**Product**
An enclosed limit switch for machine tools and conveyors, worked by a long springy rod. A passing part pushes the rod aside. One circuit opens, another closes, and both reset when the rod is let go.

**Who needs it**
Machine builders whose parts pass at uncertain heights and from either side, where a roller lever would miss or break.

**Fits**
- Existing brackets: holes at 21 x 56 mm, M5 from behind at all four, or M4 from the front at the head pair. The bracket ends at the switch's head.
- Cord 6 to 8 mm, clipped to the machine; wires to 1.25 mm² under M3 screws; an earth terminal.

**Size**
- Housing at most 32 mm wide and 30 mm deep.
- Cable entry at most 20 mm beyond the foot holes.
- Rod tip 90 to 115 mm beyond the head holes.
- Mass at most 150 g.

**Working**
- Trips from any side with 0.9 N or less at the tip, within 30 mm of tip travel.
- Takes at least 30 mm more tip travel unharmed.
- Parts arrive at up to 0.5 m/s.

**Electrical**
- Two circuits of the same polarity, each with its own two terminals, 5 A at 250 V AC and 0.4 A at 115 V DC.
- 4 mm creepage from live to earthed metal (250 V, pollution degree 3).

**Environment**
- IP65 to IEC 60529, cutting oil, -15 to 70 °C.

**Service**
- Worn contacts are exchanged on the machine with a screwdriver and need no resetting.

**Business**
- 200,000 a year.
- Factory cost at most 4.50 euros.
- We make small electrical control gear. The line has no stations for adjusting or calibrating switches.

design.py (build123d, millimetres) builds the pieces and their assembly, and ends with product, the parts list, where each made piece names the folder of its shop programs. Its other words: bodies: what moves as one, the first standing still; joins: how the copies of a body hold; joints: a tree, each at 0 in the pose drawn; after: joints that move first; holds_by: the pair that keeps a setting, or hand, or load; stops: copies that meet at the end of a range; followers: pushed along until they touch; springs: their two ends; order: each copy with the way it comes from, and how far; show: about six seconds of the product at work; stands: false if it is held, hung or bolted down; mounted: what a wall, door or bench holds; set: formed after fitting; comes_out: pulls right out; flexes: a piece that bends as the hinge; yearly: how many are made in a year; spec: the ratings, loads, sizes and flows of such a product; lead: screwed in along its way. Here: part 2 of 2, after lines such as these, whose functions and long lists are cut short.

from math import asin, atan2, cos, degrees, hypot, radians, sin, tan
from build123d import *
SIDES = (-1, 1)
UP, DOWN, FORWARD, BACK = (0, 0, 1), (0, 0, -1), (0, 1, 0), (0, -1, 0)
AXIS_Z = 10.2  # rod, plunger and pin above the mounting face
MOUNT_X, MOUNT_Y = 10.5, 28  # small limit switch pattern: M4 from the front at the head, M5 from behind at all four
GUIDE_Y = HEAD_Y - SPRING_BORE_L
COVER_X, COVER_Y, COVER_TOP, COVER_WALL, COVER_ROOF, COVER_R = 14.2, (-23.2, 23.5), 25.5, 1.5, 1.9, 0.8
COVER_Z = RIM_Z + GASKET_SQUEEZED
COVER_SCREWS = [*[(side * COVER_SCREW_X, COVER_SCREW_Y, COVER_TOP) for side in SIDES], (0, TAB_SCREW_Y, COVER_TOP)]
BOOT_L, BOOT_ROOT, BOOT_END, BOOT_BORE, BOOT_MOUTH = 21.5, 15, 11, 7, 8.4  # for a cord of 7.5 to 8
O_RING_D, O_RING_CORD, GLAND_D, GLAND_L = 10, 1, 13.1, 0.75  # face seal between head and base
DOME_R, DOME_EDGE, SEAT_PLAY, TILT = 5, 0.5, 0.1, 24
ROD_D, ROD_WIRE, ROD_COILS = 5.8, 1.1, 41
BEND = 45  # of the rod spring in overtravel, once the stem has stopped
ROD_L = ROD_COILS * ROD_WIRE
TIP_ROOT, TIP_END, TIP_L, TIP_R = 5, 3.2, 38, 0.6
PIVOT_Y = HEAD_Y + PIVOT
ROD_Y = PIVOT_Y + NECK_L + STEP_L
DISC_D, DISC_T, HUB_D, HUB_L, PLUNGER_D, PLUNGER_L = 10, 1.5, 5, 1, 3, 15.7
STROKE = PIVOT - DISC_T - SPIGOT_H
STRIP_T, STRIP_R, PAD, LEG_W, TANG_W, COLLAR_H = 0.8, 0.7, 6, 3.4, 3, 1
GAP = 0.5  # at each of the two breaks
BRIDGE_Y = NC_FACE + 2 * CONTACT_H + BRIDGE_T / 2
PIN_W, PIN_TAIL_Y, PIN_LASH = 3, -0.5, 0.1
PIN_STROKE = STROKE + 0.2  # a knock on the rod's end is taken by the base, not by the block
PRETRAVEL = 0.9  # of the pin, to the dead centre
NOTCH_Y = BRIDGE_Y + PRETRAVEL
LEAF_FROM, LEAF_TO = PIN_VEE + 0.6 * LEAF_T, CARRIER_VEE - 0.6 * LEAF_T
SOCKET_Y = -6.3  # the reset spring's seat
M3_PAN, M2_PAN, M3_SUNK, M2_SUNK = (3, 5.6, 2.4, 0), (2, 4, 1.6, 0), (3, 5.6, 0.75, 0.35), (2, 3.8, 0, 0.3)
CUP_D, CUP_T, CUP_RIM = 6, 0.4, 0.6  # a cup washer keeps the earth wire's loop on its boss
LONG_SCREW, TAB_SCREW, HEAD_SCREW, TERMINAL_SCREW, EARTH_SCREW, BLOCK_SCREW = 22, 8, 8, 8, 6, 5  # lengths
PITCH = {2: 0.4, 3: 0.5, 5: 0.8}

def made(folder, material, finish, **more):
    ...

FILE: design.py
def sunk_screw(name, d, head, _, land, length):
    return {"bought": f"{name} M{d}x{length}", "material": "steel", "finish": "nickel",
            "threads": [{"male": True, "d": d, "pitch": PITCH[d], "from": [0, 0, (d - head) / 2 - land], "to": [0, 0, -length]}]}


def put(*copies, way=UP, travel=30):
    return {"put": list(copies), "from": way, "travel": travel}


def copies(name, count):
    return [f"{name}-{k + 1}" for k in range(count)]


def operate(joint, way):
    """The rod is pushed to the trip, the bridge snaps over, the rod goes on into overtravel, and all returns."""
    trip, reset = (degrees(asin((PIN_LASH + travel) / (DOME_R - DOME_EDGE))) for travel in (PRETRAVEL, PRETRAVEL - GAP))
    moves = [({joint: way * trip}, 0.5), ({"bridge": GAP}, 0.05), ({joint: way * TILT, "bend": way * BEND / 2}, 0.5),
             ({joint: way * reset, "bend": 0}, 0.6), ({"bridge": 0}, 0.05), ({joint: 0}, 0.3)]
    return [{"move": move, "seconds": seconds} for move, seconds in moves]


UNDONE = {"left screw": "Cover screw-1", "right screw": "Cover screw-2", "tab screw": "Tab screw-1"}
LIFT = 45  # of the cover, for wiring
UNSCREW = (LIFT + TAB_SCREW) / PITCH[3] * 360
STRIPS = copies("NC strip", 2) + copies("NO strip", 2)
STRIP_THREAD = [{"male": False, "d": 3, "pitch": PITCH[3], "from": [0, 0, STRIP_T], "to": [0, 0, -COLLAR_H]}]
TERMINAL_SET = {"bought": f"terminal screw M3x{TERMINAL_SCREW} with captive spring washer and square clamp washer", "material": "steel", "finish": "zinc steel"}
axis_at = lambda y, x=0: [x, y, AXIS_Z]

product = {
    "name": "Spring rod limit switch",
    "yearly": 200000,
    "pieces": {
        "Base": made("base", "zinc", "#4b545e paint"),
        "Gasket": made("gasket", "rubber NBR", "black rubber"),
        "Cover": made("cover", "PBT-GF30 V0", "#0a72d8 plastic"),
        "Rating plate": made("rating_plate", "aluminium 1050-H14", "#202022 paint"),
        "Boot": made("boot", "rubber NBR", "black rubber"),
        "Head": made("head", "zinc", "#202024 paint"),
        "Head cap": made("head_cap", "rubber NBR", "black rubber"),
        "Stem": made("stem", "cold-heading steel C10C", "nickel"),
        "Rod spring": made("rod_spring", "stainless spring steel 301", "stainless steel", flexible=True),
        "Tip": made("tip", "PA6", "#eeeee2 plastic"),
        "Plunger": made("plunger", "acetal (POM)", "white plastic"),
        "Return spring": made("return_spring", "stainless spring steel 301", "stainless steel"),
        "Case": made("case", "PBT-GF30 V0", "black plastic"),
        "Lid": made("lid", "PC V0", "clear"),
        "NC strip": made("nc_strip", "brass C260", "brass", threads=STRIP_THREAD),
        "NO strip": made("no_strip", "brass C260", "brass", threads=STRIP_THREAD),
        "Pin": made("pin", "PBT-GF30 V0", "black plastic"),
        "Reset spring": made("reset_spring", "stainless spring steel 301", "stainless steel"),
        "Carrier": made("carrier", "PA6-GF30 V0", "black plastic"),
        "Bridge": made("bridge", "copper CuCr1Zr", "copper"),
        "Snap spring": made("snap_spring", "stainless spring steel 301", "stainless steel", flexible=True),
        "Fixed contact": {"bought": "silver contact rivet 3 x 0.8, shank 1.5 x 1.5, 5 A", "material": "silver-nickel on copper", "finish": "silver", "grams": 0.07, "set": True},
        "Moving contact": {"bought": "double-faced silver contact rivet 3 x 0.8, shank 1.5, 5 A", "material": "silver-nickel on copper", "finish": "silver", "grams": 0.1, "set": True},
        "Cover screw": sunk_screw("raised countersunk screw DIN966", *M3_SUNK, LONG_SCREW),
        "Tab screw": sunk_screw("raised countersunk screw DIN966", *M3_SUNK, TAB_SCREW),
        "Head screw": sunk_screw("countersunk screw ISO7046", *M2_SUNK, HEAD_SCREW),
        "Terminal screw": {**TERMINAL_SET, "threads": [{"male": True, "d": 3, "pitch": PITCH[3], "from": [0, 0, -COLLAR_H], "to": [0, 0, -TERMINAL_SCREW]}]},
        "Spring washer": TERMINAL_SET,
        "Clamp plate": TERMINAL_SET,
        "Earth screw": {"bought": f"ISO7045 M3x{EARTH_SCREW}", "finish": "zinc steel"},
        "Lock washer": {"bought": "spring lock washer M3, DIN 7980, square section, 3.1 x 5.6 x 1", "material": "spring steel", "finish": "zinc steel"},
        "Block screw": {"bought": f"ISO7045 M2x{BLOCK_SCREW}", "finish": "nickel"},
        "Cup washer": {"bought": f"terminal cup washer M3, {CUP_D} across", "material": "brass", "finish": "nickel"},
        "Head seal": {"bought": f"ORING {O_RING_D}x{O_RING_CORD}", "material": "rubber NBR"},
    },
    "bodies": {"frame": [], "cover": ["Cover-1", "Rating plate-1", "Boot-1"], **{name: [copy] for name, copy in UNDONE.items()},
               "stem": ["Stem-1", "Rod spring-1"], "tip": ["Tip-1"], "plunger": ["Plunger-1"], "pin": ["Pin-1"], "bridge": ["Carrier-1", "Bridge-1", *copies("Moving contact", 2)]},
    # Head screws and block screw are also set with thread lock, which no join names
    "joins": [
        ["Rating plate-1", "Cover-1", "glue"], ["Boot-1", "Cover-1", "press"], ["Lid-1", "Case-1", "snap"],
        ["Rod spring-1", "Stem-1", "press"], ["Tip-1", "Rod spring-1", "press"], ["Head cap-1", "Head-1", "press"], ["Head cap-1", "Stem-1", "press"], ["Bridge-1", "Carrier-1", "press"],
        *[[strip, "Case-1", "press"] for strip in STRIPS],
        *[[contact, strip, "stake"] for contact, strip in zip(copies("Fixed contact", 4), STRIPS)],
        *[[contact, "Bridge-1", "stake"] for contact in copies("Moving contact", 2)],
    ],
    "joints": [
        {"name": "cover", "type": "slide", "on": "frame", "moves": "cover", "at": [0, 0, COVER_Z], "axis": UP, "range": [0, LIFT], "comes_out": True, "holds_by": "hand", "after": dict.fromkeys(UNDONE, UNSCREW)},
        *[{"name": name, "type": "screw", "on": "frame", "moves": name, "at": at, "axis": UP, "pitch": PITCH[3], "range": [0, UNSCREW], "comes_out": True} for name, at in zip(UNDONE, COVER_SCREWS)],
        {"name": "rod", "type": "ball", "on": "frame", "moves": "stem", "at": axis_at(PIVOT_Y), "axis": FORWARD, "range": [-TILT, TILT], "flexes": "Head cap-1"},
        # The coils bend to any side and over their whole free length
        {"name": "bend", "type": "hinge", "on": "stem", "moves": "tip", "at": axis_at(ROD_Y + ROD_L / 2), "axis": DOWN, "range": [-BEND, BEND], "flexes": "Rod spring-1"},
        {"name": "plunger", "type": "slide", "on": "frame", "moves": "plunger", "at": axis_at(PIVOT_Y), "axis": BACK, "range": [0, STROKE]},
        {"name": "pin", "type": "slide", "on": "frame", "moves": "pin", "at": axis_at(NOTCH_Y), "axis": BACK, "range": [0, PIN_STROKE]},
        {"name": "bridge", "type": "slide", "on": "frame", "moves": "bridge", "at": axis_at(BRIDGE_Y), "axis": FORWARD, "range": [0, GAP]},
    ],
    "stops": [
        *[{"joint": f"rod.{way}", "at": side * TILT, "between": ["Stem-1", "Head-1"]} for way in ("tilt", "lean") for side in SIDES],
        {"joint": "plunger", "at": STROKE, "between": ["Plunger-1", "Base-1"]},
        {"joint": "pin", "at": 0, "between": ["Pin-1", "Case-1"]},
        {"joint": "pin", "at": PIN_STROKE, "between": ["Pin-1", "Case-1"]},
        {"joint": "bridge", "at": 0, "between": ["Moving contact-1", "Fixed contact-1"]},
        {"joint": "bridge", "at": GAP, "between": ["Moving contact-1", "Fixed contact-3"]},
    ],
    "followers": [
        {"joint": "plunger", "between": ["Plunger-1", "Stem-1"], "toward": -1},
        {"joint": "pin", "between": ["Pin-1", "Plunger-1"], "toward": -1},
    ],
    "springs": [
        {"copy": "Return spring-1", "from": ["frame", axis_at(GUIDE_Y)], "to": ["plunger", axis_at(PIVOT_Y - DISC_T)]},
        {"copy": "Reset spring-1", "from": ["frame", axis_at(SOCKET_Y)], "to": ["pin", axis_at(PIN_TAIL_Y)]},
        *[{"copy": leaf, "from": ["pin", axis_at(NOTCH_Y, side * LEAF_FROM)], "to": ["bridge", axis_at(BRIDGE_Y, side * LEAF_TO)]} for leaf, side in zip(copies("Snap spring", 2), SIDES)],
    ],
    "order": [
        put("Base-1"),
        # Plunger, dome and seat are greased for life, which no step names
        put("Head seal-1", way=FORWARD), put("Return spring-1", way=FORWARD), put("Plunger-1", way=FORWARD),
        {"group": "head", "steps": [put("Head-1"), put("Stem-1", way=BACK)]},
        put("@head", way=FORWARD), put(*copies("Head screw", 2), way=FORWARD), put("Head cap-1", way=FORWARD), put("Rod spring-1", way=FORWARD),
        {**put("Tip-1", way=FORWARD), "lead": ROD_WIRE, "at": axis_at(ROD_Y)},
        *[{"group": f"terminal {k + 1}", "steps": [put(strip), put(f"Fixed contact-{k + 1}", way=FORWARD if k < 2 else BACK, travel=5)]} for k, strip in enumerate(STRIPS)],
        {"group": "pin", "steps": [put("Pin-1"), put("Reset spring-1", way=BACK)]},
        {"group": "bridge", "steps": [put("Bridge-1"), put(*copies("Moving contact", 2), way=FORWARD)]},
        # All goes into the case from above; each snap spring is pinched and slides down its two notches, and the bridge shuts them in
        {"group": "block", "steps": [put("Case-1"), *[put(f"@terminal {k + 1}") for k in range(4)], put("Carrier-1"), put("@pin"), put(*copies("Snap spring", 2)), put("@bridge"), put("Lid-1"),
                                     *[put(f"Terminal screw-{k + 1}", f"Spring washer-{k + 1}", f"Clamp plate-{k + 1}") for k in range(4)]]},
        put("Gasket-1"), put("@block"), put("Block screw-1"), put("Cup washer-1"), put("Lock washer-1"), put("Earth screw-1"),
        {"group": "cover", "steps": [put("Cover-1"), put("Rating plate-1"), put("Boot-1", way=DOWN)]},
        put("@cover"), put(*copies("Cover screw", 2), "Tab screw-1"),
    ],
    "show": [
        *operate("rod.tilt", 1),
        {"move": dict.fromkeys(UNDONE, UNSCREW), "seconds": 0.6}, {"move": {"cover": LIFT}, "seconds": 0.8},
        *operate("rod.tilt", -1),
    ],
    # The fuse in the switched circuit belongs to the machine; the base has its own earth screw
    "spec": {
        "size": [2 * COVER_X, ROD_Y + ROD_L + TIP_L - COVER_Y[0] + BOOT_L, COVER_TOP + M3_SUNK[2]], "grams": 120, "volts": 250, "ip": 65,
        "mates": [["Base-1", "M5"], ["Base-1", f"holes {2 * MOUNT_X:g}x{2 * MOUNT_Y}"]],
        "work": [{"drive": "rod.tilt", "by": "finger", "out": "pin", "travel": 1.5}],
        "loads": [{"on": "Tip-1", "newtons": 0.88, "way": [1, 0, 0], "at": axis_at(ROD_Y + ROD_L + TIP_L)}],
    },
    "stands": False,
    "mounted": ["Base-1"],
}
